**Background**

Survey and relief crews need to carry small loads over ground that vehicles can't cross. They want a 13-inch FPV quadcopter: four 13-inch rotors, flown by the picture from an onboard camera. The maker is a drone builder with a small machine shop. It can't cut or mould carbon-fibre composite.

**Goals**

- Carry 5 kg, strapped under the body with 20 mm straps.
- With that load and the battery, have total thrust of at least 1.6 times the flying weight.
- Fly for 10 minutes with 5 kg on a 27 Ah pack.
- Let the pilot set the camera anywhere from level to 35° up.
- Hold control (915 MHz) and picture to 10 km, whichever way the craft points.
- Survive rough field landings, with damaged outer parts replaceable singly.

**Constraints**

- 1,000 craft a year.
- Mass without battery: 1,750 g.
- Without propellers, battery and video antenna: fit a 560 mm square case and stand no more than 120 mm high.
- Each rotor's support must bear 55 N upward: full thrust and a gust.
- Battery: six-cell pack, 25.2 V, up to 2.6 kg, strapped on top and ending in two XT60 sockets. The craft must also withstand packs of up to 33.6 V.
- Flight boards on the standard 30.5 mm square for M3, a standard 19 mm camera with M2 side holes, and an SMA video antenna.
- Dry weather, -10 to 40 °C, dust.
- Factory cost below 380 US dollars without battery.

**Design reasoning**

**What the load asks of each rotor**

1. *Thrust.* I expect the craft to weigh about 1.95 kg. With 5 kg of load and a 2.6 kg pack it flies at 9.55 kg, or 94 N. Each rotor hovers at 23 N and needs 37.5 N for the 1.6 ratio. I size the drive for 45 N and check the structure at the brief's 55 N.

2. *Motor spacing.* Discs of 330 mm touch at a motor diagonal of 467 mm. The case allows about 670 mm. I take 590 mm, which puts neighbouring motors 417 mm apart and leaves 87 mm between discs. The narrow nose and tail, and an upright antenna taller than the blades, fit in that gap. Fixed arms already fit the case, so folding arms would add four hinges for nothing.

**Arms and centre without carbon**

3. *Material.* Arms, decks and small plates are phenolic laminate, which the shop can rout and saw. The two X plates are glass-epoxy laminate (FR4), bought cut to shape. Aluminium arms of the same section would be stiffer but add about 150 g over four, and mass is already tight. Flat plates and stock tube also need no moulds, which serves the cost aim.

4. *Arm section.* A 22 mm square tube with a 1.5 mm wall has about 120 mm² of section. A flat arm of that width and area would be 5.5 mm thick and have about 1/27 of the bending stiffness. At the outer root bolt, 55 N × 184 mm = 10.1 N m. Over a net section modulus of about 600 mm³, that is 17 MPa.

5. *Root.* Each tube lies between two 3 mm X plates. A single 3 mm plate, about 33 mm wide where the tube ends, would see 55 × 241 / 50 = 265 MPa, which neither laminate would bear for long. Two plates 25 mm apart at mid-thickness turn the same moment into a push and a pull of 530 N. In phenolic I estimate that even these two would reach their lasting strength at 34 to 40 N a rotor, and full thrust is 45 N. Glass-epoxy has about three times the bending strength. Counting on only twice, the plates last to 2 × 34 = 68 N. An M4 bolt at 72 mm and an M5 at 111 mm from the centre hold each arm. Aluminium bushes inside the tube keep the bolts from crushing it, and glued nylon tongues carry them in.

6. *Nose and tail.* These are separate 2 mm decks in two levels, each lapped on top of its X plate and screwed to standoffs. A broken deck can be replaced alone. One tail deck shape serves both levels.

**An arm tip that lands on its own foot**

7. *Motor seat.* The motor stands on a 3.5 mm plate on top of the tube, held by M3 bolts at 248 and 279.5 mm. The second bolt is only 15.5 mm from the thrust line, so the plate bends with 55 × 15.5 = 850 N mm, about 14 MPa. With the first bolt alone the lever would be 47 mm.

8. *Guard.* Two 2.5 mm cheeks take the plates' tabs and are drawn on to the tube by three cross standoffs. A TPU bumper between them is both nose and foot. The price is service: the motor screws lie inside this box, so a motor change means taking off a cheek and two bolts and unsoldering three wires.

**Direct drive at 79 A**

9. *Torque.* At 660 rpm/V the motor gives 60 / (2π × 660) = 0.0145 N m/A, so 79 A gives 1.1 N m. I estimate 45 N at 8,700 rpm there. Unloaded speed on 25.2 V is about 16,600 rpm, so no gearbox is needed.

10. *Stator.* It is 42 mm in diameter and 14 mm high. Peak shear in the air gap is 1.1 / (2π × 0.021² × 0.014) = 28 kPa. A 35 mm stator would need 41 kPa. Laden hover takes about 1.1 × 23 / 45 = 0.56 N m, against 0.7 N m rated.

11. *Rotor.* Fourteen magnets sit in a mild-steel ring with a 2.1 mm wall, bonded to a 7075 bell. Two 696 bearings carry the hardened shaft. An M3 screw, washer and O-ring under the lower bearing take the thrust and give preload.

**Current, heat and wires**

12. *Four controllers, one on each arm.* A single four-in-one board would gather about 16 W in the centre and be lost whole after one fault. Each controller stands on edge against its tube, on a silicone cushion, with a finned sink. Phase wires enter the tube's side through a grommet, leave at the tip and rise into the stator.

13. *Voltage.* Surge diodes clamp at 58 V. The transistors bear 60 V and the capacitors 63 V, so a steady 33.6 V is within their ratings. The clamp leaves the transistors only 2 V, so brief peaks aren't yet shown to be harmless.

14. *Stack.* The distribution board is 54 mm wide, so it stays inside the strap slots. It stands on 4 mm nuts, and the payload strap passes under it. The flight controller floats above on silicone grommets. Two battery leads run aft, each tied to a standoff that takes the pull on its plug.

**Seeing and being heard**

15. *Camera.* It turns on M2 screws between two cheeks. A second pair of screws runs in arc slots that stop it at 0 and 40°. The upper nose deck is forked, so the tilted lens rises through it.

16. *Antennas.* One control antenna lies level behind the tail and one stands nearly upright, so a turn of the craft doesn't blind both. The SMA socket sits on a slanted post, clear of the tail.

**Making, at 1,000 craft a year**

- X plates: 3 mm glass-epoxy sheet, routed by the maker of the bare circuit boards, who is equipped for glass dust.
- Other plates, decks and cheeks: routed phenolic sheet, with inside corners that a small cutter can reach.
- Arm tubes: sawn from square phenolic tube, then milled. Two hands.
- Inserts and propellers: moulded PA6-GF30; bumpers: moulded TPU. Thousands a year of each family pay for moulds. All have draft.
- Standoffs and bushes: turned 6061, anodised.
- Motor base and bell: turned, milled, anodised. Flux ring: turned from steel tube and painted. Shaft: turned, hardened, ground.
- Heat sinks: sawn from aluminium profile.
- Camera cheeks, antenna post, tail fork and side clip: printed PA12. At one of each per craft, five moulds would work against the cost aim.
- Pads and board shield: die-cut.
- Boards: placed and reflowed.
- Bought: stator cores, magnets, bearings, camera, transmitter, receiver, antennas, plugs, capacitors, screws.

**Assembly**

1. Build the rotors and stators, join them, and screw each motor to its plate from below.
2. Glue bushes into inserts and inserts into tubes. Fit motor and clamp plates, wires, standoffs, bumper, cheeks and speed controller.
3. Build the stack on the bottom plate, then add lower decks, standoffs, radios, camera and tail fork.
4. Stand the arm bolts up through the bottom plate, drop the arms over them, close with the top plate and tighten.
5. Solder and tape the leads. Fit upper decks, post, clip, antennas and pads.
6. Check for shorts, motor direction and failsafe. Propellers go on last.

**Check against the brief**

- Case, 560 mm square: met, 502 mm over the cheeks.
- Height, 120 mm: met, 117 mm at the upright antenna.
- Mass, 1,750 g: missed, at an estimated 1,950 g, of which 43 g is the price of glass-epoxy X plates over phenolic ones. Longer supply leads and legs will add to it, so the buyer must accept the final figure before release.
- 55 N a rotor: not shown yet. The X plates last to 68 N at an arm's root by estimate, but the tube's 17 MPa and the motor plate's 14 MPa leave out the peaks at their holes, which must be worked out against phenolic's lasting strength. Full thrust is 45 N with or without a load, so a load test to 55 N an arm must come before any flight.
- Payload, 5 kg: hover at 23 N a rotor and full thrust at 45 N are both inside the X plates' 68 N, but the tube and motor plate await that sum. To be tested.
- Thrust ratio, 1.6: 180 / 94 = 1.9 by estimate, to be tested. It holds for seconds only: after 3 s above 180 A the flight controller trims the motors to spare the plugs.
- 10 minutes laden: allowing 31 A into each controller, 124 A × 10 min = 20.7 Ah of 27 Ah, to be tested.
- Camera, 35°: met, 40°.
- Supply, 33.6 V: met when steady, as the weakest part bears 60 V. Peaks at the transistors must be measured before release, and a higher rating fitted if they reach 60 V.
- Range of 10 km: to be tested.
- Dust and cold to -10 °C: to be tested. The motors are open, with only bearing shields.
- Heat to 40 °C: missed with the full load, as the controllers may cut back in hover, as told below.
- Rough landings: missed with a load deeper than the 20 mm under the belly, as told below; without one, to be tested. Bumpers, cheeks and decks can be replaced singly, though a cheek must come off before its bumper.
- Straps, 30.5 mm square, camera and SMA: met in size, with 30 mm slots for 20 mm straps, M3 holes on the square, 19 mm between the camera cheeks and a 6.5 mm SMA hole. The bottom plate takes only one strap, so the buyer must say whether the load needs a second pair of slots.
- Two XT60: fitted, but missed in laden hover, which may draw more than they are rated for, as told below.
- 1,000 a year: the processes suit it, but the shop's machine hours for 40,000 standoffs and bushes and 16,000 motor parts have still to be worked out.
- Cost: not costed. Parts and labour must be priced against the 380 dollars before release. Flat plates, stock tube, the shared tail deck and the printed single pieces serve it.

Weak spots, all still open. The model that follows has none of the changes asked for here:

- The arms are soft: at 7 GPa, 55 N bends one by about 2 mm. Vibration may spoil the flying. Before release the arm's natural frequency must be worked out and kept clear of the rotor's speeds, with another tube section or material if need be.
- Controller cooling is unproven. The controllers sit 77 to 117 mm from the centre, and the discs begin at 130 mm, so they miss the direct wash. They cut back above 110 °C, and I estimate that laden hover in air of 40 °C can bring them there. Before release they must move outward into the wash, at the price of longer supply leads, with their capacitors still close by to keep voltage peaks off the transistors, and be measured laden in air of 40 °C. Still to be worked out are a seat for the capacitors out there and the phase wires' way into the tube, which then comes close to the tip's bolts.
- Laden hover may draw 124 A, and the two plugs are rated for 120 A together. Before release a propeller of less pitch, which may cost speed, must keep hover below that, and the flight controller's limit of 180 A must come down to what the plugs' measured heat allows, yet stay clear above hover, or a trimmed craft sinks with its load.
- The bolt heads under the belly are 20 mm above the ground, so a deeper load takes the landing itself, and the craft can tip with its rotors turning. Before release it needs legs longer than the load is deep and set wide enough not to tip on them, fitted and removed with the load so that the craft alone keeps its height. The brief doesn't say how deep the load is, so the buyer must name that before the legs can be sized.

design.py (build123d, millimetres) builds the pieces and their assembly, and ends with product, the parts list, where each made piece names the folder of its shop programs. Its other words: bodies: what moves as one, the first standing still; joins: how the copies of a body hold; joints: a tree, each at 0 in the pose drawn; stops: copies that meet at the end of a range; cables: drawn only; order: each copy with the way it comes from, and how far; show: about six seconds of the product at work; carries: the load of its use; yearly: how many are made in a year; spec: the ratings, loads, sizes and flows of such a product; drives: what moves each axis; tools: tool points with their payload; balances: it walks, flies, swims or balances. Part 1 of 2:

FILE: design.py
"""13-inch FPV quadcopter with square tube arms. The nose points to -y."""

import math

from build123d import *


ON_BASE = (Align.CENTER, Align.CENTER, Align.MIN)
HANGING = (Align.CENTER, Align.CENTER, Align.MAX)
BOTH = (1, -1)
M2_CLEAR, M3_CLEAR, M4_CLEAR, M5_CLEAR = 2.2, 3.2, 4.3, 5.3
M3_DRILL, M3_SINK, M4_SINK = 2.5, 6.72, 8.96  # tapping drill; ISO 10642 countersinks
PRESS_NUTS = {3: (4.2, 6.3, 1.5, 1.8), 4: (5.4, 7.9, 2, 2.8), 5: (6.4, 8.7, 2, 2.8)}  # thread: shank, body, their heights

# Arms. In an arm's own frame x runs outward from the centre of the craft.
ARM_ANGLES = (45, 135, 225, 315)
HANDS = (1, -1, 1, -1)  # 1: the rotor turns anticlockwise, and the speed controller is on the arm's -y side
BLADE_ANGLES = (35.5, 38, 88, 99.5)
MOTOR_X = 295
TUBE, TUBE_CORNER = 22, 2
TUBE_WALL = 1.5
TUBE_START, TUBE_END = 54, 298
INNER_BOLT_X, OUTER_BOLT_X, TIP_BOLT_X = 72, 111, 248
SEAT_BOLT_X = 279.5  # clamps the motor plate to the tube under the motor
ROOT_BOLTS, TIP_BOLTS = (INNER_BOLT_X, OUTER_BOLT_X), (TIP_BOLT_X, SEAT_BOLT_X)
WIRE_ENTRY_X, WIRE_ENTRY, WIRE_ENTRY_CORNER = 136, (24, 12), 3
ENTRY_LIP = 0.8  # of its rubber grommet

ARM_Z = 37
PLATE, DECK = 3, 2
TUBE_UNDER, TUBE_TOP = ARM_Z - TUBE / 2, ARM_Z + TUBE / 2
BELLY_Z, TOP_Z = TUBE_UNDER - PLATE, TUBE_TOP + PLATE
LOW_DECK_TOP, HIGH_DECK_TOP = TUBE_UNDER + DECK, TOP_Z + DECK

# Centre plates and decks
LOBE_HALF, LOBE_END, LOBE_CHAMFER = 12, 129, 5.5
WAIST_HALF, PLATE_END, DECK_START = 37, 53, 43
WAIST_POST, DECK_POST, NOSE_POST, TAIL_POST = (41, 28), (19, 48), (17.5, -127), (13, 159)
STRAP_SLOT_X, STRAP_SLOT = 30.5, (30, 4)  # for 20 mm battery and payload straps
STACK = 30.5  # the standard 30.5 square for M3
SMALL_STACKS = (25.5, 20)  # the standard squares for M2
DECK_HALF, TAIL_END, FORK_HALF, FORK_ROOT = 21.5, 166, 10.2, -101.5
STANDOFF_D, STANDOFF_THREAD = 6, 8
PAD, PAD_CORNER, PAD_TOP = (27, 24.5), 2.5, HIGH_DECK_TOP + 3  # all six pads end at one height
PAD_PAIR, PAD_SINGLE_Y = (13.6, 30.5), 55.5

# Inserts
TUBE_BORE = TUBE - 2 * TUBE_WALL
INSERT_GLUE, INSERT_FLOOR, INSERT_WEB, INSERT_BOSS_WALL, INSERT_HIGH, INSERT_WIDE = 0.1, 2, 1.5, 1.8, 10, TUBE_BORE - 0.6
INSERT_RUN_ON, INSERT_STOP, INSERT_FILLET, DRAFT = 9, 2, 0.6, 1
ROOT_BUSH, TIP_BUSH, BUSH_LONG = (5.5, 9), (3.5, 6), TUBE_BORE - 0.04  # bore, outside; they stand from wall to wall

# Arm tip: motor plate and clamp plate are tabbed into two cheeks
MOTOR_PLATE, CLAMP_PLATE, CHEEK = 3.5, 2, 2.5
BOX_HALF, BOX_START, MOTOR_PLATE_END = TUBE / 2, 241, 325
CROSS_LONG, SHOULDER_HALF = TUBE - 0.1, BOX_HALF - 0.1  # standoffs and plates are narrower than the tube, so that the cheeks grip it
SEAT_HALF, SEAT_START, SEAT_END = 17.5, 259, 311.5
TOP_TABS, LOW_TAB = ((248.5, 5.5), (319, 5)), (289, 6)  # middle, length
TAB_PLAY, TAB_RELIEF, SLOT_CORNER, CROSS_HOLE = 0.1, 1.7, 0.8, STANDOFF_D + 0.1
NOSE_PIN, FOOT_PIN, TUBE_PIN = (336, 51.5), (306.5, 6), (289, 33)  # x, z of the cross standoffs
MOTOR_Z = TUBE_TOP + MOTOR_PLATE

# Motor, 4214 outrunner; heights from the underside of its base
CAN_D, BASE_D, BASE_FOOT_D, BASE_FOOT, BASE_FLANGE, BASE_RIM = 49.6, 49, 40, 3.2, 6.5, 1
MOUNT_CIRCLE = 30  # four M4
VENT_RADII, VENT_CORNER, BASE_SPOKE = (11.8, 22.5), 2.6, 8
RISER_R, RISER = 15.2, (13, 6.4)  # the way of the phase wires
STATOR_D, STATOR_HIGH, STATOR_TEETH, POLES = 42, 14, 12, 14
STATOR_BORE, STATOR_FLAT, STATOR_SHOULDER_D, STATOR_Z = 19, 9, 23, 11
YOKE_R, SHOE_R, TOOTH_WIDE, SLOT_MOUTH, COIL_RISE = 12.2, 19.6, 3.6, 2, 3.5
STATOR_TOP = STATOR_Z + STATOR_HIGH
BEARING_BORE, BEARING_D, BEARING_WIDE = 6, 15, 5  # 696-2Z, clearance C3
JOURNAL_D = BEARING_BORE - 0.01  # the inner rings slide on it, so that the O-ring preloads them
LOW_BEARING_Z, HIGH_BEARING_Z, BEARING_STEP_D = 3.5, 18, 13
BEARING_SEAT = BEARING_D - 0.015  # N7: tight in a base up to 100 C, and retaining compound holds beyond
AIR_GAP, RING_BORE, RING_Z, RING_TOP, MAGNET_WIDE, BOND = 0.3, 45.4, 7.5, 27, 8, 0.04
BELL_HUB_D, BELL_HUB_Z, BELL_BORE, BELL_RIM_BORE, BELL_ROOF_Z = 12, 24.5, 6.5, 43, 29.3
COMB_Z, COMB_GAP = STATOR_TOP - 2, MAGNET_WIDE + 0.1  # the bell's teeth between the magnets
BELL_EDGE_Z, BELL_TOP, BELL_BEVEL, PROP_Z, PROP_SEAT_D, SPOKES = 29.5, 32, 2, 32.5, 23, 5
BELL_WINDOW = ((21.5, 0), (21.5, 30), (21.5, 56), (17.5, 66), (12.5, 91), (11.5, 50))  # radius, angle
COLLAR_D, COLLAR_Z, FLANGE_D, FLANGE_Z, PRESS = 8, HIGH_BEARING_Z + BEARING_WIDE, 10, BELL_HUB_Z - 1.1, 0.035
O_RING_CORD, O_RING_GAP, END_WASHER = 1.5, 1.15, (3.2, 9, 0.8)
SHAFT_Z, SHAFT_TOP, SHAFT_THREAD, SHAFT_TAP, SHAFT_DRILL = LOW_BEARING_Z - O_RING_GAP, 55.5, 12, 6.5, 9.5  # thread lengths
CENTRE_HOLE, LEAD_IN, RING_EDGE, SEAT_TAPER, THREAD_LEAD = 2.4, 0.3, 0.2, 0.7, 0.7  # chamfers

# Propeller, 13 x 10 inch; heights from the underside of its hub
PROP_R, PROP_PITCH, BLADES = 165, 254, 3
HUB_D, HUB_HIGH, HUB_BORE = 24, 13, 6.1
HUB_POCKET_R, HUB_POCKET_D, HUB_POCKET_FLOOR = 7.7, 5, 2.5
HUB_CORE_D = 4.2
ROOT_SLOPE, CAMBER, EDGE_LAND, TIP_ROUND = 0.68, 0.03, 0.7, 9
BLADE = (  # radius, leading edge, trailing edge, height at mid chord, thickness
    (7, 7, -7.6, 6.2, 5.3), (23, 7.6, -8.2, 6.7, 5), (39, 8.6, -10.6, 7.5, 4.6), (55, 9.3, -13.2, 8.5, 4.3), (71, 9.6, -14.4, 9.5, 3.9),
    (87, 9.5, -14.2, 10.4, 3.5), (103, 9.1, -13, 11.2, 3), (119, 8.4, -11.2, 11.8, 2.5), (135, 7.5, -9.1, 12.2, 2.1),
    (151, 6.3, -6.9, 12.4, 1.7), (167, 4.8, -4.6, 12.5, 1.3))
PROP_NUT = (10, 14.2, 9.1)  # DIN 6926 M6: across flats, flange, height

# Speed controller; its x runs along the arm, its z away from the tube
ESC_X, ESC_SIZE, ESC_CUSHION = 97, (40, 20, 2), 3
SINK_X, SINK, SINK_BASE, FINNED, FINS, FIN = 0.65, (24, 18, 4), 1.2, 17.2, 7, 1
FET, FET_STEP, FET_PITCH, SINK_FILM = (6, 5, 0.8), 6.7, 6.2, 0.2
FET_XS = [SINK_X + (k - 1.5) * FET_STEP for k in range(4)]  # each row is a phase: low side, high side, high side, low side
ESC_POWER_PAD, ESC_SIGNAL_PAD, CAPACITOR_LEAD_PAD, ESC_PHASE_X = (-16.7, 5.2), (-18.3, 6.8), (-15.6, 2), 17.35
SLEEVE_LONG, SLEEVE_WALL = 24, 0.6
ESC_OFF = TUBE / 2 + SLEEVE_WALL + ESC_CUSHION
SINK_Z = ESC_SIZE[2] + FET[2] + SINK_FILM
SLEEVE_HIGH = ESC_CUSHION + SINK_Z + SINK_BASE + 2 * SLEEVE_WALL
WRAP_START, WRAP_END, WRAP, WRAP_WALL = 36, 73, (14.5, 18), 1.6
CAPACITOR_X, CAPACITOR_D, CAPACITOR_LONG = 40, 10, 30
CAPACITOR_OFF = TUBE / 2 + WRAP[0] + CAPACITOR_D / 2
USB_X, USB_Z, USB_SIZE, TAPE = 72, 38.5, (28, 16, 1.6), 1.5

# Stack
STACK_NUT, SHIELD, SPACER_HIGH, GROMMET_D, GROMMET_NECK, GROMMET_FLANGE = 4, 0.5, 5, 6, 4, 2  # the payload strap passes under the shield
PDB_THICK, PDB_HALF, PDB_FRONT, PDB_REAR, PDB_CORNER = 2, STRAP_SLOT_X - STRAP_SLOT[1] / 2 - 1.5, -24, 39, 2
PDB_ESC_PLUS, PDB_ESC_MINUS, PDB_PACK_PLUS, PDB_PACK_MINUS = (22.8, 13.7), (22.8, 4.1), (9, 32), (20.5, 32)
FC_SIDE, FC_THICK, FC_PLUG, FC_REAR_PLUG = 37, 1.6, 7.4, 6.4
SH_PITCH, GH_PITCH, SH_WIRE = 1, 1.25, 0.8  # JST SH and GH plugs, with 28 AWG wire
PDB_Z = TUBE_UNDER + STACK_NUT + SHIELD
SPACER_Z = PDB_Z + PDB_THICK
FC_Z = SPACER_Z + SPACER_HIGH + GROMMET_FLANGE
VTX_Y, VTX_SIZE = 105, (36, 36, 13)
RX_Y, RX_SIZE = 64, (16, 24, 5)

# Camera; its origin is on the tilt axis
CAMERA_Y, CAMERA_Z, CAMERA_SIDE, CAMERA_BACK, CAMERA_FRONT = -112, 37, 19, 9, 3
LENS_D, LENS_START, LENS_END = 17, 13.5, 23
CAMERA_SOCKET, CAMERA_SOCKET_AT, CAMERA_RECESS = (9, 4.5, 3), (4, 3.5, 6.5), (17, 6)  # JST GH, three ways
TILT, LOCK_R, CAMERA_CHEEK, CAMERA_TAP = 40, 5.5, 2, 4.5
SLEEVE_D, SLEEVE_BORE, SLEEVE_GRIP, SLEEVE_RIB = 9, STANDOFF_D + 0.3, STANDOFF_D - 0.1, 1.6  # three crush ribs grip the standoff
SLEEVE_TALL = TOP_Z - LOW_DECK_TOP + 0.1  # the decks squeeze it
SLEEVE_Z = (LOW_DECK_TOP + TOP_Z - SLEEVE_TALL) / 2

# Tail
POST_FLANGE, POST_END, POST_RISE = (33, 10.5, 3), (184, 70.5), 38  # POST_END: y, z of the SMA's face
POST_FLATS, POST_BORE, POST_CAP, SMA_HOLE, SMA_D = 11.3, 8.4, 2.5, 6.5, 6.35  # SMA bulkhead, 1/4-36
SMA_FLATS, SMA_THREAD, SMA_NUT, SMA_BACK = 8, 11, 2.2, 10
LEVEL_HALVES, UPRIGHT_HALVES = (62.5, 9.5), (55, 4)  # of the length and of the hub; the upright one is 7.5 short, to end 13 above the ground
ANTENNA_GRIP_D, WHIP_D, ANTENNA_STEM = 3.6, 1.2, 10
JAW_X, TOP_JAW_X, WHIP_JAW_X, JAW_WIDE, JAW_D = 12.5, 6.5, 23.5, 4.6, 8
GRIP_SEAT, WHIP_SEAT = (3.3, 2.9), (1, 0.8)  # seat and mouth: they pinch the antenna's soft jacket
LEVEL_ANTENNA = (0, 181, 20)
UPRIGHT_ANTENNA, UPRIGHT_BACK, UPRIGHT_SIDE = (-29.5, 155.5, 65), 17, 8  # its middle, and how far it leans
CLIP_LUG = 3
XT60 = (15.6, 8, 16)  # Amass XT60 male
XT60_PITCH, XT60_CAP, XT60_COLLAR = 7.2, 8.5, (0.5, 1.4)  # the collar: how far it stands out, its length
TIE_Z, TIE_LOOP, TIE_BAND, TIE_LEADS = 33.3, (16, 9.6), (2.5, 0.9), 10.4


def polar(r, angle):
    return r * math.cos(math.radians(angle)), r * math.sin(math.radians(angle))


def corners(x, y):
    return [(x, y), (-x, y), (-x, -y), (x, -y)]


def pair(x, y):
    return [(x, y), (-x, y)]


def on_arm(x, y, angle=ARM_ANGLES[0]):
    """A point of an arm's frame, in the craft's."""
    c, s = polar(1, angle)
    return x * c - y * s, x * s + y * c


def bolt_places(x):
    return [polar(x, angle) for angle in ARM_ANGLES]


def about_y(half):
    """A whole outline from its +x half."""
    return [*half, *[(-x, y) for x, y in reversed(half)]]


def about_x(half):
    return [*half, *[(x, -y) for x, y in reversed(half)]]


def rounded(points, radius):
    """A polygon with all its corners rounded."""
    with BuildSketch(mode=Mode.PRIVATE) as outline:
        with BuildLine():
            Polyline(*points, close=True)
        make_face()
        fillet(outline.vertices(), radius)
    face = outline.sketch.face()
    return face if face.normal_at().Z > 0 else -face


def turned(points):
    """The solid that a half section (radius, z) gives about z."""
    with BuildPart(mode=Mode.PRIVATE) as body:
        with BuildSketch(Plane.XZ):
            with BuildLine():
                Polyline(*points, close=True)
            make_face()
        revolve(axis=Axis.Z)
    return body.part


# ---------------------------------------------------------------- frame

def centre_plate(inner_hole, outer_hole):
    """The X plate: a waist and four lobes."""
    quarter = [(WAIST_HALF, 14), on_arm(44, -LOBE_HALF), on_arm(LOBE_END - LOBE_CHAMFER, -LOBE_HALF),
               on_arm(LOBE_END, LOBE_CHAMFER - LOBE_HALF), on_arm(LOBE_END, LOBE_HALF - LOBE_CHAMFER),
               on_arm(LOBE_END - LOBE_CHAMFER, LOBE_HALF), on_arm(58.5, LOBE_HALF), (28, 49.8), (24, PLATE_END)]
    with BuildPart() as plate:
        with BuildSketch():
            add(rounded(about_y([(x, -y) for x, y in reversed(quarter)] + quarter), 3))
            with Locations(*pair(STRAP_SLOT_X, 0)):
                SlotOverall(*STRAP_SLOT, rotation=90, mode=Mode.SUBTRACT)
        extrude(amount=PLATE)
        with Locations(*corners(*WAIST_POST), *corners(*DECK_POST), *corners(STACK / 2, STACK / 2)):
            Hole(M3_CLEAR / 2)
        with Locations(*bolt_places(INNER_BOLT_X)):
            Hole(inner_hole / 2)
        with Locations(*bolt_places(OUTER_BOLT_X)):
            Hole(outer_hole / 2)
    return plate.part


def make_top_plate():
    return centre_plate(PRESS_NUTS[4][0], PRESS_NUTS[5][0])


def make_bottom_plate():
    return centre_plate(M4_CLEAR, M5_CLEAR)


def nose_plate(slotted):
    x, y = NOSE_POST
    half = [(22, -DECK_START), (26, -48), (26, -62), (22, -67), (DECK_HALF, y - 1.5), (x + 2, y - 4.2), (x - 2, y - 4.2),
            (x - 4, y - 1.5), (x - 4, -123.5), (11.7, -121.5), (11.7, -116), (FORK_HALF, -114), (FORK_HALF, -104), (7.5, FORK_ROOT)]
    with BuildPart() as deck:
        with BuildSketch():
            add(rounded(about_y(half), 2.5))
            if slotted:
                with Locations(*pair(14.5, -79)):  # strap slots
                    SlotOverall(27.5, 3.2, rotation=90, mode=Mode.SUBTRACT)
                with Locations((0, -77.5)):  # keyhole for a cable tie
                    SlotOverall(15, 3, rotation=90, mode=Mode.SUBTRACT)
                with Locations((0, -84.5)):
                    Circle(2.5, mode=Mode.SUBTRACT)
        extrude(amount=DECK)
        with Locations(*pair(DECK_POST[0], -DECK_POST[1]), *pair(*NOSE_POST)):
            Hole(M3_CLEAR / 2)
    return deck.part


def make_nose_deck():
    return nose_plate(slotted=True)


def make_chin_deck():
    return nose_plate(slotted=False)


def make_tail_deck():
    half = [(21.5, DECK_START), (25.5, 47.5), (25.5, 53), (27.2, 56), (27.2, 88.5), (DECK_HALF, 94.5), (DECK_HALF, 157), (12.5, TAIL_END)]
    strap = [(20.2, 55.5), (24.2, 59.5), (24.2, 87.5), (20.2, 92)]
    with BuildPart() as deck:
        with BuildSketch():
            add(rounded(about_y(half), 3))
            for side in BOTH:
                add(rounded([(side * x, y) for x, y in strap], 0.9), mode=Mode.SUBTRACT)
            with Locations((0, 76)):
                SlotOverall(27, 4.6, rotation=90, mode=Mode.SUBTRACT)
            with Locations((0, 143)):  # the antenna leads pass here
                SlotOverall(42, 6, rotation=90, mode=Mode.SUBTRACT)
        extrude(amount=DECK)
        with Locations(*pair(*DECK_POST), *pair(*TAIL_POST)):
            Hole(M3_CLEAR / 2)
        with Locations((0, VTX_Y)):
            with GridLocations(STACK, STACK, 2, 2):
                Hole(M3_CLEAR / 2)
            for square in SMALL_STACKS:
                with GridLocations(square, square, 2, 2):
                    Hole(1)
    return deck.part


def make_standoff(length):
    """Round, tapped M3 from both ends."""
    with BuildPart() as standoff:
        Cylinder(STANDOFF_D / 2, length, align=ON_BASE)
        chamfer(standoff.edges().filter_by(GeomType.CIRCLE), LEAD_IN)
        Hole(M3_DRILL / 2)
        with Locations((0, 0, STANDOFF_THREAD / 2), (0, 0, length - STANDOFF_THREAD / 2)):
            Cylinder(3 / 2, STANDOFF_THREAD, mode=Mode.SUBTRACT)
    return standoff.part


def make_waist_standoff():
    return make_standoff(TUBE)


def make_deck_standoff():
    return make_standoff(TUBE_TOP - LOW_DECK_TOP)


def make_end_standoff():
    return make_standoff(TOP_Z - LOW_DECK_TOP)


def make_cross_standoff():
    return make_standoff(CROSS_LONG)


def rubber_pad(thick):
    with BuildPart() as pad:  # the sheet's fine anti-slip grain is left smooth
        with BuildSketch():
            RectangleRounded(*PAD, PAD_CORNER)
        extrude(amount=thick)
    return pad.part


def make_battery_pad():
    return rubber_pad(PAD_TOP - TOP_Z)


def make_deck_pad():
    return rubber_pad(PAD_TOP - HIGH_DECK_TOP)


# ---------------------------------------------------------------- arm

def make_arm_tube(hand):
    with BuildPart() as tube:
        with BuildSketch(Plane.YZ.offset(TUBE_START)):
            RectangleRounded(TUBE, TUBE, TUBE_CORNER)
            RectangleRounded(TUBE_BORE, TUBE_BORE, TUBE_CORNER - TUBE_WALL, mode=Mode.SUBTRACT)
        extrude(amount=TUBE_END - TUBE_START)
        for x, d in ((INNER_BOLT_X, M4_CLEAR), (OUTER_BOLT_X, M5_CLEAR), (TIP_BOLT_X, M3_CLEAR), (SEAT_BOLT_X, M3_CLEAR)):
            with Locations((x, 0)):
                Cylinder(d / 2, TUBE, mode=Mode.SUBTRACT)
        with Locations((TUBE_PIN[0], 0, TUBE_PIN[1] - ARM_Z)):
            Cylinder(CROSS_HOLE / 2, TUBE, rotation=(90, 0, 0), mode=Mode.SUBTRACT)
        with BuildSketch(Plane.XZ):  # the phase wires come in here, and leave by the open tip
            with Locations((WIRE_ENTRY_X, 0)):
                RectangleRounded(*WIRE_ENTRY, WIRE_ENTRY_CORNER)
        extrude(amount=TUBE, mode=Mode.SUBTRACT)
        if hand < 0:
            mirror(about=Plane.XZ, mode=Mode.REPLACE)
    return tube.part


def make_entry_grommet():
    """Keeps the phase wires off the cut edge; z = 0 lies on the tube."""
    with BuildPart() as grommet:
        for z, high, grow, mode in ((-TUBE_WALL - ENTRY_LIP, ENTRY_LIP, ENTRY_LIP, Mode.ADD), (-TUBE_WALL, TUBE_WALL, 0, Mode.ADD), (0, ENTRY_LIP, ENTRY_LIP, Mode.ADD),
                                    (-TUBE_WALL - ENTRY_LIP, TUBE_WALL + 2 * ENTRY_LIP, -ENTRY_LIP, Mode.SUBTRACT)):
            with BuildSketch(Plane.XY.offset(z)):
                RectangleRounded(*[size + 2 * grow for size in WIRE_ENTRY], WIRE_ENTRY_CORNER + grow)
            extrude(amount=high, mode=mode)
    return grommet.part


def insert(mouth, bolts, bush):
    """A tongue that carries a crush bush for each bolt into the tube, until its ears stop on the tube's end at mouth"""
    inward = math.copysign(1, bolts[0] - mouth)
    nose, back = max(bolts, key=lambda x: inward * x) + inward * INSERT_RUN_ON, mouth - inward * INSERT_STOP
    ear, side = SHOULDER_HALF - 0.1, INSERT_WIDE / 2
    bore, lean = bush[1] / 2 + INSERT_GLUE / 2, INSERT_HIGH * math.tan(math.radians(DRAFT))
    with BuildPart() as body:
        with BuildSketch() as plan:
            with BuildLine():
                Polyline(*about_x([(back, ear), (mouth, ear), (mouth, side), (nose, side)]), close=True)
            make_face()
            fillet(plan.vertices().filter_by(lambda v: math.isclose(v.X, nose)), 3)
        extrude(amount=INSERT_FLOOR, dir=(0, 0, 1))
        draft(body.faces().filter_by(Plane.XY, reverse=True), Plane.XY, DRAFT)
        with BuildSketch(Plane.XY.offset(INSERT_FLOOR)):
            with Locations((sum(bolts) / 2, 0)):
                Rectangle(bolts[1] - bolts[0], INSERT_WEB)
        extrude(amount=INSERT_HIGH / 2, taper=DRAFT)
        with Locations(*[(x, 0) for x in bolts]):
            Cone(bore + INSERT_BOSS_WALL + lean, bore + INSERT_BOSS_WALL, INSERT_HIGH, align=ON_BASE)
            Cone(bore, bore + lean * 0.6, INSERT_HIGH, align=ON_BASE, mode=Mode.SUBTRACT)
        floor = max(body.faces().filter_by(Plane.XY).filter_by(lambda f: f.center().Z > 0), key=lambda f: f.area)
        fillet([edge for wire in floor.inner_wires() for edge in wire.edges()], INSERT_FILLET)
    return body.part


def make_root_insert():
    return insert(TUBE_START, ROOT_BOLTS, ROOT_BUSH)


def make_tip_insert():
    return insert(TUBE_END, TIP_BOLTS, TIP_BUSH)


def make_root_bush():
    return make_ring(*ROOT_BUSH, BUSH_LONG, ROOT_BUSH[1])


def make_tip_bush():
    return make_ring(*TIP_BUSH, BUSH_LONG, TIP_BUSH[1])


def tabbed(outline, tabs):
    """The outline with tabs through both cheeks, and a cutter's relief at each root."""
    with BuildSketch(mode=Mode.PRIVATE) as flat:
        add(outline)
        for x, length in tabs:
            with Locations((x, 0)):
                Rectangle(length, 2 * (BOX_HALF + CHEEK))
                with GridLocations(length + TAB_RELIEF, 2 * SHOULDER_HALF, 2, 2):
                    Circle(TAB_RELIEF / 2, mode=Mode.SUBTRACT)
    return flat.sketch


def make_motor_plate():
    half = [(BOX_START, SHOULDER_HALF), (SEAT_START, SHOULDER_HALF), (279, SEAT_HALF), (SEAT_END, SEAT_HALF), (SEAT_END, SHOULDER_HALF), (MOTOR_PLATE_END, SHOULDER_HALF)]
    with BuildPart() as plate:
        with BuildSketch():
            add(tabbed(rounded(about_x(half), 1.5), TOP_TABS))
            with Locations((MOTOR_X + RISER_R, 0)):  # for the phase wires
                SlotOverall(*RISER, rotation=90, mode=Mode.SUBTRACT)
            with Locations((MOTOR_X, 0)):  # clears the shaft's screw
                Circle(5.5, mode=Mode.SUBTRACT)
        extrude(amount=MOTOR_PLATE)
        with Locations((SEAT_BOLT_X, 0)):
            Hole(PRESS_NUTS[3][0] / 2)
        with Locations((TIP_BOLT_X, 0, MOTOR_PLATE)):
            CounterSinkHole(M3_CLEAR / 2, M3_SINK / 2, counter_sink_angle=90)
        with Locations(Plane((MOTOR_X, 0, 0), x_dir=(1, 0, 0), z_dir=(0, 0, -1))):
            with PolarLocations(MOUNT_CIRCLE / 2, 4, 45):
                CounterSinkHole(M4_CLEAR / 2, M4_SINK / 2, counter_sink_angle=90)
    return plate.part


def make_clamp_plate():
    with BuildPart() as plate:
        with BuildSketch():
            add(tabbed(rounded(about_x([(BOX_START, SHOULDER_HALF), (TUBE_END, SHOULDER_HALF)]), 1.5), [LOW_TAB]))
        extrude(amount=CLAMP_PLATE)
        with Locations((TIP_BOLT_X, 0)):
            Hole(PRESS_NUTS[3][0] / 2)
        with Locations((SEAT_BOLT_X, 0)):
            Hole(M3_CLEAR / 2)
    return plate.part


def make_cheek():
    """Flat: its y is the height above the floor."""
    notch = TUBE_TOP - 0.2
    outline = [(237, 50), (241, 54.6), (255, 54.6), (SEAT_START - 1.5, notch), (SEAT_END + 2, notch), (SEAT_END + 2, 54.6), (322, 55), (337, 57),
               (342, 51), (310.5, 1.2), (303.5, 1.2), (301, 5), (300.5, 18), (297, 21.5), (283, 21.5), (271, 29), (260, 37), (245, 38)]
    slots = [(x, length, TUBE_TOP, MOTOR_PLATE) for x, length in TOP_TABS] + [(*LOW_TAB, TUBE_UNDER - CLAMP_PLATE, CLAMP_PLATE)]
    with BuildPart() as cheek:
        with BuildSketch():
            add(rounded(outline, 1.5))
            for x, length, z, thick in slots:
                with Locations((x, z + thick / 2)):
                    RectangleRounded(length + 2 * SLOT_CORNER, thick + TAB_PLAY, SLOT_CORNER, mode=Mode.SUBTRACT)
        extrude(amount=CHEEK)
        with Locations(NOSE_PIN, FOOT_PIN, TUBE_PIN):
            Hole(M3_CLEAR / 2)
    return cheek.part


def make_bumper():
    """Nose and foot of the arm tip, with an eye for each standoff. Its y is the height above the floor."""
    outline = [(321, 55.7), (337.5, 58), (343, 51), (310.5, 0), (303, 0), (300.3, 4.5), (301.5, 10.3), (306.5, 12.3), (314.2, 11.4),
               (335.6, 45), (331.5, 47), (330, 51), (330, 53.8), (321, 52.6)]
    with BuildPart() as bumper:
        with BuildSketch():
            add(rounded(outline, 1))
        extrude(amount=2 * BOX_HALF)
        draft(bumper.faces().filter_by(Plane.XY, reverse=True), Plane.XY, 0.6)
        for x, z in (NOSE_PIN, FOOT_PIN):
            with Locations((x, z)):
                Cone(STANDOFF_D / 2, STANDOFF_D / 2 + 0.25, 2 * BOX_HALF, align=ON_BASE, mode=Mode.SUBTRACT)
    return bumper.part


# ---------------------------------------------------------------- motor

def base_vent():
    """The opening between two spokes. It breaks out through the side of the foot, so that air comes in above the motor plate."""
    with BuildSketch(mode=Mode.PRIVATE) as vent:
        Circle(VENT_RADII[1])
        Circle(VENT_RADII[0], mode=Mode.SUBTRACT)
        with Locations((BASE_SPOKE / math.sqrt(2), 0)):
            Rectangle(BASE_D, BASE_D, rotation=-45, align=(Align.MIN, Align.MIN), mode=Mode.INTERSECT)
        fillet(vent.vertices(), VENT_CORNER)
    return vent.sketch


def make_motor_base():
    seat, step, tube = BEARING_SEAT / 2, BEARING_STEP_D / 2, STATOR_BORE / 2 - BOND / 2
    low_step = LOW_BEARING_Z + BEARING_WIDE
    with BuildPart() as base:
        add(turned([(seat + LEAD_IN, 0), (BASE_FOOT_D / 2, 0), (BASE_FOOT_D / 2, BASE_FOOT), (BASE_D / 2, BASE_FLANGE - BASE_RIM),
                    (BASE_D / 2, BASE_FLANGE - LEAD_IN), (BASE_D / 2 - LEAD_IN, BASE_FLANGE),
                    (STATOR_SHOULDER_D / 2, BASE_FLANGE), (STATOR_SHOULDER_D / 2, STATOR_Z), (tube, STATOR_Z), (tube, STATOR_TOP - LEAD_IN),
                    (tube - LEAD_IN, STATOR_TOP), (seat + LEAD_IN, STATOR_TOP), (seat, STATOR_TOP - LEAD_IN), (seat, HIGH_BEARING_Z),
                    (step, HIGH_BEARING_Z), (step, low_step), (seat, low_step), (seat, LEAD_IN)]))
        with BuildSketch():
            with PolarLocations(0, 4):
                add(base_vent())
        extrude(amount=BASE_FLANGE, mode=Mode.SUBTRACT)
        with Locations((STATOR_FLAT - BOND / 2, 0, STATOR_Z)):  # clocks the stator, its leads over the riser
            Box(2, STATOR_BORE, STATOR_HIGH, align=(Align.MIN, Align.CENTER, Align.MIN), mode=Mode.SUBTRACT)
        with PolarLocations(MOUNT_CIRCLE / 2, 4, 45):
            Hole(4 / 2)
    return base.part


def make_lead_sleeve():
    """Lines the way of the phase wires through the motor's plate and base"""
    with BuildPart() as sleeve:
        with BuildSketch(Plane.XY.offset(-MOTOR_PLATE)):
            with Locations((RISER_R, 0)):
                SlotOverall(*RISER, rotation=90)
                SlotOverall(*[size - 2 * SLEEVE_WALL for size in RISER], rotation=90, mode=Mode.SUBTRACT)
        extrude(amount=MOTOR_PLATE + BASE_FLANGE)
    return sleeve.part


def make_stator_core():
    with BuildPart() as core:
        with BuildSketch():
            Circle(STATOR_D / 2)
            Circle(SHOE_R, mode=Mode.SUBTRACT)
            with PolarLocations(STATOR_D / 2, STATOR_TEETH, 180 / STATOR_TEETH):
                Rectangle(4, SLOT_MOUTH, mode=Mode.SUBTRACT)
            Circle(YOKE_R)
            with PolarLocations((YOKE_R + SHOE_R) / 2, STATOR_TEETH):
                Rectangle(SHOE_R - YOKE_R + 1, TOOTH_WIDE)
            Circle(STATOR_BORE / 2, mode=Mode.SUBTRACT)
        extrude(amount=STATOR_HIGH)
        chamfer([e for e in core.edges().filter_by(GeomType.CIRCLE) if e.is_closed], LEAD_IN)
        with Locations((STATOR_FLAT, 0, STATOR_HIGH / 2)):
            Box(1, 8, STATOR_HIGH - 2 * LEAD_IN, align=(Align.MIN, Align.CENTER, Align.CENTER))
    return core.part


def make_winding():
    """A coil of four banks on each tooth, and the ring of their crossovers."""
    bank, first = 1.6, YOKE_R + 0.3
    with BuildPart() as coil:
        for k in range(4):
            r = first + k * bank
            with BuildSketch(Plane.YZ.offset(r)):
                with Locations((0, STATOR_HIGH / 2)):
                    SlotOverall(STATOR_HIGH + 2 * COIL_RISE - (1.2, 0.4, 0, 0.6)[k], 2 * r * math.tan(math.pi / STATOR_TEETH) - 0.5, rotation=90)
                    Rectangle(TOOTH_WIDE, STATOR_HIGH, mode=Mode.SUBTRACT)
            extrude(amount=bank)
    with BuildPart() as winding:
        with PolarLocations(0, STATOR_TEETH):
            add(coil.part)
        with BuildSketch(Plane.XY.offset(0.9 - COIL_RISE)):
            Circle(first + 1.2)
            Circle(first - 0.4, mode=Mode.SUBTRACT)
        extrude(amount=1.2)
    return winding.part


def bell_window():
    """The opening between two swept spokes."""
    start, middle, end, *rest = [polar(*p) for p in BELL_WINDOW]
    with BuildSketch(mode=Mode.PRIVATE) as window:
        with BuildLine():
            ThreePointArc(start, middle, end)
            Polyline(end, *rest, start)
        make_face()
        fillet(window.vertices(), 1.6)
    return window.sketch


def make_bell():
    bore, spigot = BELL_BORE / 2, RING_BORE / 2 - BOND / 2
    with BuildPart() as bell:
        add(turned([(bore + LEAD_IN, BELL_HUB_Z), (BELL_HUB_D / 2, BELL_HUB_Z), (BELL_HUB_D / 2, BELL_ROOF_Z), (BELL_RIM_BORE / 2, BELL_ROOF_Z),
                    (BELL_RIM_BORE / 2, COMB_Z), (spigot - LEAD_IN, COMB_Z), (spigot, COMB_Z + LEAD_IN), (spigot, RING_TOP),
                    (CAN_D / 2, RING_TOP), (CAN_D / 2, BELL_EDGE_Z), (CAN_D / 2 - BELL_BEVEL, BELL_TOP), (PROP_SEAT_D / 2, BELL_TOP),
                    (PROP_SEAT_D / 2 - 0.5, PROP_Z), (bore, PROP_Z), (bore, BELL_HUB_Z + LEAD_IN)]))
        with BuildSketch(Plane.XY.offset(BELL_ROOF_Z)):
            with PolarLocations(0, SPOKES):
                add(bell_window())
        extrude(amount=PROP_Z - BELL_ROOF_Z, mode=Mode.SUBTRACT)
        with BuildSketch(Plane.XY.offset(COMB_Z)):  # a notch in the spigot for each magnet
            with PolarLocations(BELL_RIM_BORE / 2, POLES):
                Rectangle(4, COMB_GAP)
        extrude(amount=STATOR_TOP - COMB_Z, mode=Mode.SUBTRACT)
    return bell.part


def make_flux_ring():
    with BuildPart() as ring:
        with Locations((0, 0, RING_Z)):
            Cylinder(CAN_D / 2, RING_TOP - RING_Z, align=ON_BASE)
        Hole(RING_BORE / 2)
        chamfer(ring.edges().filter_by(GeomType.CIRCLE), LEAD_IN)
    return ring.part


def make_magnet():
    with BuildPart() as magnet:
        with BuildSketch():
            Circle(RING_BORE / 2 - BOND / 2)
            Circle(STATOR_D / 2 + AIR_GAP, mode=Mode.SUBTRACT)
            Rectangle(RING_BORE, MAGNET_WIDE, align=(Align.MIN, Align.CENTER), mode=Mode.INTERSECT)
        extrude(amount=STATOR_HIGH)
    return magnet.part


def make_shaft():
    """The collar rests on the inner ring alone, and the flange takes the nut's pull; above them lie the bell's seat, the propeller's, and the M6 thread."""
    journal, r, seat = JOURNAL_D / 2, BEARING_BORE / 2, (BELL_BORE + PRESS) / 2
    with BuildPart() as shaft:
        add(turned([(0, SHAFT_Z), (journal - LEAD_IN, SHAFT_Z), (journal, SHAFT_Z + LEAD_IN), (journal, COLLAR_Z), (COLLAR_D / 2, COLLAR_Z), (COLLAR_D / 2, FLANGE_Z),
                    (FLANGE_D / 2, FLANGE_Z), (FLANGE_D / 2, BELL_HUB_Z), (seat, BELL_HUB_Z),
                    (seat, PROP_Z - LEAD_IN - SEAT_TAPER), (r, PROP_Z - LEAD_IN), (r, SHAFT_TOP - THREAD_LEAD),
                    (r - THREAD_LEAD, SHAFT_TOP), (CENTRE_HOLE / 2, SHAFT_TOP), (0, SHAFT_TOP - CENTRE_HOLE / 2 / math.tan(math.radians(30)))]))
        with Locations((0, 0, SHAFT_Z)):
            Cylinder(M3_DRILL / 2, SHAFT_DRILL, align=ON_BASE, mode=Mode.SUBTRACT)
            Cylinder(3 / 2, SHAFT_TAP, align=ON_BASE, mode=Mode.SUBTRACT)
    return shaft.part


# ---------------------------------------------------------------- propeller

def mean_line(row, s):
    """The point of a blade section's mean line at s: 0 is the leading edge, 1 the trailing edge."""
    r, lead, trail, high, _ = row
    chord = lead - trail
    slope = min(PROP_PITCH / (2 * math.pi * r), ROOT_SLOPE, 0.42 + r / 140)  # true pitch, eased where the blade meets the hub
    return Vector(r, lead - s * chord, high + (0.5 - s) * chord * slope + CAMBER * chord * 4 * s * (1 - s))


def blade_section(row):
    """A cambered aerofoil with a narrow land at its trailing edge."""
    points = []
    for k in range(-8, 9):
        s = 1 - math.cos(math.pi * k / 16)
        swell = (row[4] - 0.4 * EDGE_LAND) * 2.6 * math.sqrt(s) * (1 - s) + EDGE_LAND * math.sqrt(s)
        points.append(mean_line(row, s) + Vector(0, 0, math.copysign(swell / 2, k)))
    return Wire([Edge.make_spline(points, parameters=list(range(17))), Edge.make_line(points[-1], points[0])])


def make_propeller(hand):
    lean = HUB_HIGH * math.tan(math.radians(0.6))
    pocket_deep = HUB_HIGH - HUB_POCKET_FLOOR
    with BuildPart() as blade:
        add(Solid.make_loft([blade_section(row) for row in BLADE]))
        with BuildSketch() as plan:  # the tip, rounded toward the leading edge
            with Locations((0, BLADE[-1][1] + 1.5)):
                Rectangle(PROP_R, 30, align=(Align.MIN, Align.MAX))
            fillet(plan.vertices().group_by(Axis.X)[-1].sort_by(Axis.Y)[-1], TIP_ROUND)
            Rectangle(PROP_R - 12, 40, align=(Align.MIN, Align.CENTER))
        extrude(amount=2 * HUB_HIGH, both=True, mode=Mode.INTERSECT)
    with BuildPart() as propeller:
        Cone(HUB_D / 2, HUB_D / 2 - lean, HUB_HIGH, align=ON_BASE)
        with PolarLocations(0, BLADES):
            add(blade.part)
        Hole(HUB_BORE / 2)
        with Locations((0, 0, HUB_HIGH)):
            with PolarLocations(HUB_POCKET_R, 4, 45):
                Cone(HUB_POCKET_D / 2 - 2 * lean, HUB_POCKET_D / 2, pocket_deep, align=HANGING, mode=Mode.SUBTRACT)
        with PolarLocations(HUB_POCKET_R, 4):
            Cone(HUB_CORE_D / 2, HUB_CORE_D / 2 - lean, pocket_deep, align=ON_BASE, mode=Mode.SUBTRACT)
        if hand < 0:
            mirror(about=Plane.XZ, mode=Mode.REPLACE)
    return propeller.part


def make_prop_nut():
    flats, flange, high = PROP_NUT
    with BuildPart() as nut:
        with BuildSketch():
            RegularPolygon(flats / 2, 6, major_radius=False)
        extrude(amount=high - 3)
        add(turned([(0, 0), (flange / 2, 0), (flange / 2, 1.1), (flats / 2 - 0.3, 2.2), (flats / 2 - 0.3, high - 0.8), (flats / 2 - 1, high), (0, high)]))
        Hole(6 / 2)
        with Locations((0, 0, high)):
            Cylinder(3.7, 0.5, align=HANGING, mode=Mode.SUBTRACT)
    return nut.part


# ---------------------------------------------------------------- electronics

def make_speed_controller():
    with BuildPart() as board:
        with BuildSketch():
            RectangleRounded(ESC_SIZE[0], ESC_SIZE[1], 1)
        extrude(amount=ESC_SIZE[2])
    return board.part


def make_mosfet():
    with BuildPart() as mosfet:
        Box(*FET, align=ON_BASE)
    return mosfet.part


def make_esc_cushion():
    with BuildPart() as cushion:
        Box(ESC_SIZE[0], ESC_SIZE[1], ESC_CUSHION, align=HANGING)
        fillet(cushion.edges().filter_by(Axis.X).group_by(Axis.Z)[0], 1)
    return cushion.part


def make_sink_film():
    with BuildPart() as film:
        Box(SINK[0], SINK[1], SINK_FILM, align=HANGING)
    return film.part


def sink_section():
    """The heat sink's profile: across the fins, and up from its sole, whose ends lie under the sleeve."""
    wide, _, high = SINK
    points = [(wide / 2, SINK_BASE), (wide / 2, 0), (-wide / 2, 0), (-wide / 2, SINK_BASE)]
    for k in range(FINS):
        x = -FINNED / 2 + k * (FINNED - FIN) / (FINS - 1)
        points += [(x, SINK_BASE), (x, high), (x + FIN, high), (x + FIN, SINK_BASE)]
    return points


def make_heat_sink():
    with BuildPart() as sink:
        with BuildSketch(Plane.XZ):
            with BuildLine():
                Polyline(*sink_section(), close=True)
            make_face()
        extrude(amount=SINK[1] / 2, both=True)
    return sink.part


def make_shrink_sleeve():
    """Shrunk round the speed controller, with a window for the heat sink's fins; z = 0 lies on the tube."""
    with BuildPart() as sleeve:
        with BuildSketch(Plane.YZ):
            with Locations((0, SLEEVE_HIGH / 2)):
                RectangleRounded(ESC_SIZE[1] + 2 * SLEEVE_WALL, SLEEVE_HIGH, 1.6)
                RectangleRounded(ESC_SIZE[1], SLEEVE_HIGH - 2 * SLEEVE_WALL, 1.6 - SLEEVE_WALL, mode=Mode.SUBTRACT)
        extrude(amount=SLEEVE_LONG / 2, both=True)
        with Locations((0, 0, SLEEVE_HIGH)):
            Box(FINNED + 0.4, SINK[1] + 0.4, 3, mode=Mode.SUBTRACT)
    return sleeve.part


def make_lead_wrap():
    """Cloth tape round a speed controller's leads; z = 0 lies on the tube."""
    post_x, post_y = on_arm(*WAIST_POST, -ARM_ANGLES[0])
    with BuildPart() as wrap:
        with BuildSketch(Plane.YZ.offset(WRAP_START)):
            with Locations((0, WRAP[0] / 2)):
                RectangleRounded(WRAP[1], WRAP[0], 5)
                RectangleRounded(WRAP[1] - 2 * WRAP_WALL, WRAP[0] - 2 * WRAP_WALL, 5 - WRAP_WALL, mode=Mode.SUBTRACT)
        extrude(amount=WRAP_END - WRAP_START)
        with Locations((post_x, 0, -post_y - TUBE / 2)):
            Cylinder(STANDOFF_D / 2, TUBE, rotation=(90, 0, 0), mode=Mode.SUBTRACT)
    return wrap.part


def make_capacitor():
    r, end = CAPACITOR_D / 2, CAPACITOR_LONG
    with BuildPart() as capacitor:
        add(turned([(0, 0.3), (r - 1.2, 0.3), (r - 1.2, 0), (r - 0.5, 0), (r, 0.5), (r, end - 3.6), (r - 0.5, end - 2.8), (r, end - 2), (r, end - 0.5), (r - 0.5, end), (0, end)]))
    return capacitor.part


def distribution_outline():
    """It stays inside the strap slots."""
    return about_y([(PDB_HALF - 5, PDB_FRONT), (PDB_HALF, PDB_FRONT + 5), (PDB_HALF, PDB_REAR)])


def stack_sheet(thick):
    with BuildPart() as sheet:
        with BuildSketch():
            add(rounded(distribution_outline(), PDB_CORNER))
        extrude(amount=thick)
        with GridLocations(STACK, STACK, 2, 2):
            Hole(M3_CLEAR / 2)
    return sheet.part


def make_distribution_board():
    return stack_sheet(PDB_THICK)


def make_board_shield():
    return stack_sheet(SHIELD)


def make_flight_controller():
    with BuildPart() as board:
        with BuildSketch():
            RectangleRounded(FC_SIDE, FC_SIDE, 3)
        extrude(amount=FC_THICK)
        with GridLocations(STACK, STACK, 2, 2):
            Hole(GROMMET_NECK / 2)
    return board.part


def make_usb_board():
    with BuildPart() as board:
        with BuildSketch():
            RectangleRounded(USB_SIZE[0], USB_SIZE[1], 1)
        extrude(amount=USB_SIZE[2])
    return board.part


def make_foam_tape():
    with BuildPart() as tape:
        Box(USB_SIZE[0] - 2, USB_SIZE[1] - 2, TAPE, align=ON_BASE)
    return tape.part


def make_grommet():
    with BuildPart() as grommet:
        Cylinder(GROMMET_NECK / 2, FC_THICK, align=ON_BASE)
        with Locations((0, 0, -GROMMET_FLANGE), (0, 0, FC_THICK)):
            Cylinder(GROMMET_D / 2, GROMMET_FLANGE, align=ON_BASE)
        Hole(3 / 2)
    return grommet.part


def make_video_transmitter():
    wide, long, high = VTX_SIZE
    with BuildPart() as unit:
        with BuildSketch():
            RectangleRounded(wide, long, 2.5)
        extrude(amount=high)
        with Locations((0, 0, high)):
            with GridLocations(3, 0, 8, 1):
                Box(1.8, long, 4, align=HANGING, mode=Mode.SUBTRACT)
        with GridLocations(STACK, STACK, 2, 2):
            Cylinder(3 / 2, 8, align=ON_BASE, mode=Mode.SUBTRACT)
    return unit.part


def make_receiver():
    with BuildPart() as unit:
        Box(*RX_SIZE, align=ON_BASE)
        fillet(unit.edges().filter_by(Axis.Y), 1.2)
    return unit.part


def xt60_section(grow=0):
    """Two corners are cut off, so that it mates one way only."""
    wide, thick = XT60[0] / 2 + grow, XT60[1] / 2 + grow
    return rounded(about_x([(-wide, thick), (wide - 2.6, thick), (wide, thick - 2.6)]), 0.6)


def make_xt60_plug():
    """The leads enter at z = 0; the mouth is at the top."""
    long = XT60[2]
    with BuildPart() as plug:
        for grow, high in ((0, long), XT60_COLLAR):
            with BuildSketch():
                add(xt60_section(grow))
            extrude(amount=high)
        with BuildSketch(Plane.XY.offset(long)):
            add(xt60_section(-0.9))
            with Locations(*pair(XT60_PITCH / 2, 0)):
                Circle(1.75, mode=Mode.SUBTRACT)
        extrude(amount=-8, mode=Mode.SUBTRACT)
    return plug.part


def make_plug_cap():
    with BuildPart() as cap:
        with BuildSketch():
            add(xt60_section(-0.4))
            with Locations(*pair(XT60_PITCH / 2, 0)):
                Circle(2.3, mode=Mode.SUBTRACT)
        extrude(amount=-XT60_CAP)
    return cap.part


def make_lead_tie():
    """Drawn crosswise round a deck standoff and a battery lead on each side of it, it takes the pull on the plug"""
    (long, high), (wide, thick) = TIE_LOOP, TIE_BAND
    crosswise = Plane.XY.rotated((45, 0, 0))
    with BuildPart() as tie:
        with BuildSketch(crosswise):
            RectangleRounded(long + 2 * thick, high + 2 * thick, 2 + thick)
            RectangleRounded(long, high, 2, mode=Mode.SUBTRACT)
        extrude(amount=wide / 2, both=True)
        with Locations(crosswise * Pos(long / 2, 0, 0)):
            Box(3.5, 4, 4.5, align=(Align.MIN, Align.CENTER, Align.CENTER))
        Cylinder(STANDOFF_D / 2, TUBE, mode=Mode.SUBTRACT)
    return tie.part

# ---------------------------------------------------------------- camera

def make_camera():
    lens = [(0, 0), (6, 0), (6, 7), (4.5, 8), (4.5, LENS_START - 2), (LENS_D / 2, LENS_START + 1), (LENS_D / 2, LENS_END - 0.6),
            (LENS_D / 2 - 0.6, LENS_END), (6, LENS_END), (5.5, LENS_END - 0.8), (0, LENS_END - 0.3)]
    with BuildPart() as camera:
        with BuildSketch(Plane.XZ.offset(-CAMERA_BACK)):
            RectangleRounded(CAMERA_SIDE, CAMERA_SIDE, 1.5)
        extrude(amount=CAMERA_BACK + CAMERA_FRONT)
        with Locations(Plane.XZ):
            add(turned(lens))
        with Locations((0, CAMERA_SOCKET_AT[1], CAMERA_SIDE / 2)):  # the back is open round the socket
            Box(CAMERA_RECESS[0], CAMERA_BACK, CAMERA_RECESS[1], align=(Align.CENTER, Align.MIN, Align.MAX), mode=Mode.SUBTRACT)
        for y in (0, LOCK_R):  # M2, the standard of 19 mm cameras
            with Locations(*pair((CAMERA_SIDE - CAMERA_TAP) / 2, y)):
                Cylinder(2 / 2, CAMERA_TAP, rotation=(0, 90, 0), mode=Mode.SUBTRACT)
    return camera.part


def make_camera_socket():
    wide, long, high = CAMERA_SOCKET
    with BuildPart() as socket:
        Box(wide, long, high, align=(Align.CENTER, Align.MIN, Align.CENTER))
        with Locations((0, long, 0)):
            Box(wide - 3, long, high - 1.2, mode=Mode.SUBTRACT)
    return socket.part


def ribbed_bore():
    with BuildSketch(mode=Mode.PRIVATE) as bore:
        Circle(SLEEVE_BORE / 2)
        with PolarLocations((SLEEVE_GRIP + SLEEVE_RIB) / 2, 3, 90):
            Circle(SLEEVE_RIB / 2, mode=Mode.SUBTRACT)
    return bore.sketch


def make_camera_cheek(side):
    """Pushed on a nose standoff; z = 0 stands on the lower deck, y = 0 is the tilt axis."""
    inner, outer = CAMERA_SIDE / 2, CAMERA_SIDE / 2 + CAMERA_CHEEK
    x, y = NOSE_POST[0], NOSE_POST[1] - CAMERA_Y
    with BuildPart() as cheek:
        with BuildSketch():
            with BuildLine():
                Polyline((inner, CAMERA_BACK), (inner, -4), (x - 3, y + 1), (x, y + 2), (outer, -3.5), (outer, CAMERA_BACK), close=True)
            make_face()
            with Locations((x, y)):
                Circle(SLEEVE_D / 2)
                add(ribbed_bore(), mode=Mode.SUBTRACT)
        extrude(amount=SLEEVE_TALL)
        with BuildSketch(Plane.YZ):  # pivot, and the arc whose ends stop the tilt
            with Locations((0, CAMERA_Z - SLEEVE_Z)):
                Circle(M2_CLEAR / 2)
                SlotArc(Edge.make_circle(LOCK_R, start_angle=1 - TILT, end_angle=-1), M2_CLEAR)
        extrude(amount=outer + 0.5, mode=Mode.SUBTRACT)
        if side < 0:
            mirror(about=Plane.YZ, mode=Mode.REPLACE)
    return cheek.part


# ---------------------------------------------------------------- tail

SMA_PLANE = Plane((0, *POST_END), x_dir=(1, 0, 0), z_dir=(0, *polar(1, POST_RISE)))
UPRIGHT_PLANE = Plane(Pos(UPRIGHT_ANTENNA) * Rot(-UPRIGHT_BACK, UPRIGHT_SIDE - 90, 0))  # x along the antenna, z outward


def make_antenna_post():
    """Carries the video antenna's socket above the tail."""
    wide, long, thick = POST_FLANGE
    with BuildPart() as post:
        with BuildSketch(Plane.XY.offset(HIGH_DECK_TOP)):
            with Locations((0, TAIL_POST[1] + 0.7)):
                RectangleRounded(wide, long, 2)
        extrude(amount=thick)
        with BuildSketch(SMA_PLANE):
            RegularPolygon(POST_FLATS / 2, 6, major_radius=False, rotation=30)
        extrude(amount=-36)
        with BuildSketch(Plane(SMA_PLANE.origin, x_dir=(1, 0, 0), z_dir=-SMA_PLANE.y_dir)):  # gussets
            with BuildLine():
                for side in BOTH:
                    ThreePointArc((side * 5, -8), (side * 8, -16.5), (side * 14.5, -22))
                Polyline((14.5, -22), (14.5, -24.3), (-14.5, -24.3), (-14.5, -22))
                Line((-5, -8), (5, -8))
            make_face()
        extrude(amount=2, both=True)
        split(bisect_by=Plane.XY.offset(HIGH_DECK_TOP), keep=Keep.TOP)
        with BuildSketch(SMA_PLANE.offset(-POST_CAP)):  # keys the socket's hexagon
            RegularPolygon(POST_BORE / 2, 6, major_radius=False, rotation=30)
        extrude(amount=-40, mode=Mode.SUBTRACT)
        with Locations(SMA_PLANE):
            Cylinder(SMA_HOLE / 2, 2 * POST_CAP, mode=Mode.SUBTRACT)
        with Locations(*[(x, y, HIGH_DECK_TOP) for x, y in pair(*TAIL_POST)]):
            Cylinder(M3_CLEAR / 2 + 0.1, thick, align=ON_BASE, mode=Mode.SUBTRACT)
    return post.part


def make_sma_socket():
    """z = 0 is the shoulder that bears behind the panel."""
    with BuildPart() as socket:
        with BuildSketch():
            RegularPolygon(SMA_FLATS / 2, 6, major_radius=False, rotation=30)
        extrude(amount=-2.5)
        add(turned([(0, -SMA_BACK), (2, -SMA_BACK), (2, 0), (SMA_D / 2, 0), (SMA_D / 2, SMA_THREAD - 2), (2.7, SMA_THREAD - 1.5),
                    (2.7, SMA_THREAD), (2.2, SMA_THREAD), (2.2, SMA_THREAD - 2), (0, SMA_THREAD - 2)]))
    return socket.part


def make_sma_nut():
    with BuildPart() as nut:
        with BuildSketch():
            RegularPolygon(SMA_FLATS / 2, 6, major_radius=False)
            Circle(SMA_D / 2, mode=Mode.SUBTRACT)
        extrude(amount=SMA_NUT)
    return nut.part


def make_control_antenna(end, hub):
    """A 915 MHz dipole along x, from -end to end; its lead leaves along +y."""
    grip, whip = ANTENNA_GRIP_D / 2, WHIP_D / 2
    half = [(0, end), (0.8, end), (1.2, end - 0.6), (1.2, end - 15), (whip, end - 15), (whip, 19), (grip, 17), (grip, hub), (2.8, 3)]
    with BuildPart() as antenna:
        with Locations(Plane.YZ):
            add(turned(about_x(half)))
        with Locations(Plane.ZX):
            add(turned([(0, 0), (2.5, 0), (2.5, 3), (1.5, 6), (1.3, ANTENNA_STEM), (0, ANTENNA_STEM)]))
    return antenna.part


def jaw_mouth(seat, gap):
    """The seat of an antenna and its way in, which opens toward +x."""
    with BuildSketch(mode=Mode.PRIVATE) as mouth:
        Circle(seat / 2)
        with BuildLine():
            Polyline(*about_x([(0, gap / 2), (seat / 2, gap / 2), (JAW_D / 2 + 1, gap / 2 + 1)]), close=True)
        make_face()
    return mouth.sketch


def make_tail_fork():
    """Pushed on the tail standoffs, it holds the level antenna."""
    _, y, z = LEVEL_ANTENNA
    post_y, foot = TAIL_POST[1], LOW_DECK_TOP
    with BuildPart() as fork:
        with BuildSketch(Plane.XY.offset(SLEEVE_Z)):
            with Locations(*pair(*TAIL_POST)):
                Circle(SLEEVE_D / 2)
        extrude(amount=SLEEVE_TALL)
        with Locations((0, post_y + 3, foot)):
            Box(2 * TAIL_POST[0], 2.4, 8, align=ON_BASE)
        with BuildSketch(*[Plane.YZ.offset(side * JAW_X) for side in BOTH]):
            with BuildLine():
                Polyline((post_y, foot), (TAIL_END + 1, foot), (y - 2.8, z - 2.6), (y + 1, z + 3.6), (post_y + 4, foot + 10), (post_y, foot + 10), close=True)
            make_face()
            with Locations((y, z)):
                Circle(JAW_D / 2)
                add(jaw_mouth(*GRIP_SEAT), mode=Mode.SUBTRACT)
        extrude(amount=JAW_WIDE / 2, both=True)
        with BuildSketch(Plane.XY.offset(SLEEVE_Z)):
            with Locations(*pair(*TAIL_POST)):
                add(ribbed_bore())
        extrude(amount=SLEEVE_TALL, mode=Mode.SUBTRACT)
    return fork.part


def make_side_clip():
    """Lies under the left tail screw and holds the upright antenna."""
    screw, z = (-TAIL_POST[0], TAIL_POST[1]), HIGH_DECK_TOP + POST_FLANGE[2]
    across = Plane(UPRIGHT_PLANE.origin, x_dir=UPRIGHT_PLANE.z_dir, z_dir=UPRIGHT_PLANE.x_dir)
    with BuildPart() as clip:
        with BuildSketch(Plane.XY.offset(z)):
            with Locations(screw):
                Circle(3.7)
            with BuildLine():
                Polyline((screw[0], screw[1] + 3.7), (-26.8, 158.5), (-26.8, 151), (screw[0], screw[1] - 3.7), close=True)
            make_face()
            with Locations(screw):
                Circle(M3_CLEAR / 2 + 0.1, mode=Mode.SUBTRACT)
        extrude(amount=CLIP_LUG)
        with Locations(UPRIGHT_PLANE):
            with Locations(((TOP_JAW_X - WHIP_JAW_X) / 2, 0, -4.6)):
                Box(TOP_JAW_X + WHIP_JAW_X + JAW_WIDE, 7, 3)
        for s, seat in ((TOP_JAW_X, GRIP_SEAT), (-JAW_X, GRIP_SEAT), (-WHIP_JAW_X, WHIP_SEAT)):
            with BuildSketch(across.offset(s)):
                Circle(JAW_D / 2)
                with Locations((-2.5, 0)):
                    Rectangle(4, 7)
                add(jaw_mouth(*seat), mode=Mode.SUBTRACT)
            extrude(amount=JAW_WIDE / 2, both=True)
    return clip.part


# ---------------------------------------------------------------- standard parts

def screw(d, length, head, key, top, deep):
    """head: the half section from the shank's end up to the axis."""
    with BuildPart() as body:
        add(turned([(0, -length), (d * 0.39, -length), (d / 2, d * 0.12 - length), *head]))
        with BuildSketch(Plane.XY.offset(top)):
            RegularPolygon(key / 2, 6, major_radius=False)
        extrude(amount=-deep, mode=Mode.SUBTRACT)
    return body.part


def make_button_screw(d, length):
    r, high = 0.95 * d, 0.55 * d
    head = [(d / 2, 0), (r, 0), (r, 0.15 * high), (0.91 * r, 0.4 * high), (0.7 * r, 0.75 * high), (0.44 * r, high), (0, high)]
    return screw(d, length, head, {3: 2, 4: 2.5, 5: 3}[d], high, 0.65 * high)


def make_countersunk_screw(d, length):
    return screw(d, length, [(d / 2, -0.62 * d), (1.12 * d, 0), (0, 0)], {3: 2, 4: 2.5}[d], 0, 0.4 * d)


def make_camera_screw():
    return screw(2, 6, [(1, 0), (1.9, 0), (1.9, 1.8), (1.75, 2), (0, 2)], 1.5, 2, 1.1)


def make_lock_nut():
    with BuildPart() as nut:
        add(make_hexagon_spacer(2.4))
        with Locations((0, 0, 2.4)):
            Cone(2.6, 2.2, 1.6, align=ON_BASE)
        Hole(3 / 2)
    return nut.part


def make_hexagon_spacer(high):
    with BuildPart() as spacer:
        with BuildSketch():
            RegularPolygon(5.5 / 2, 6, major_radius=False)
        extrude(amount=high)
        Hole(3 / 2)
    return spacer.part
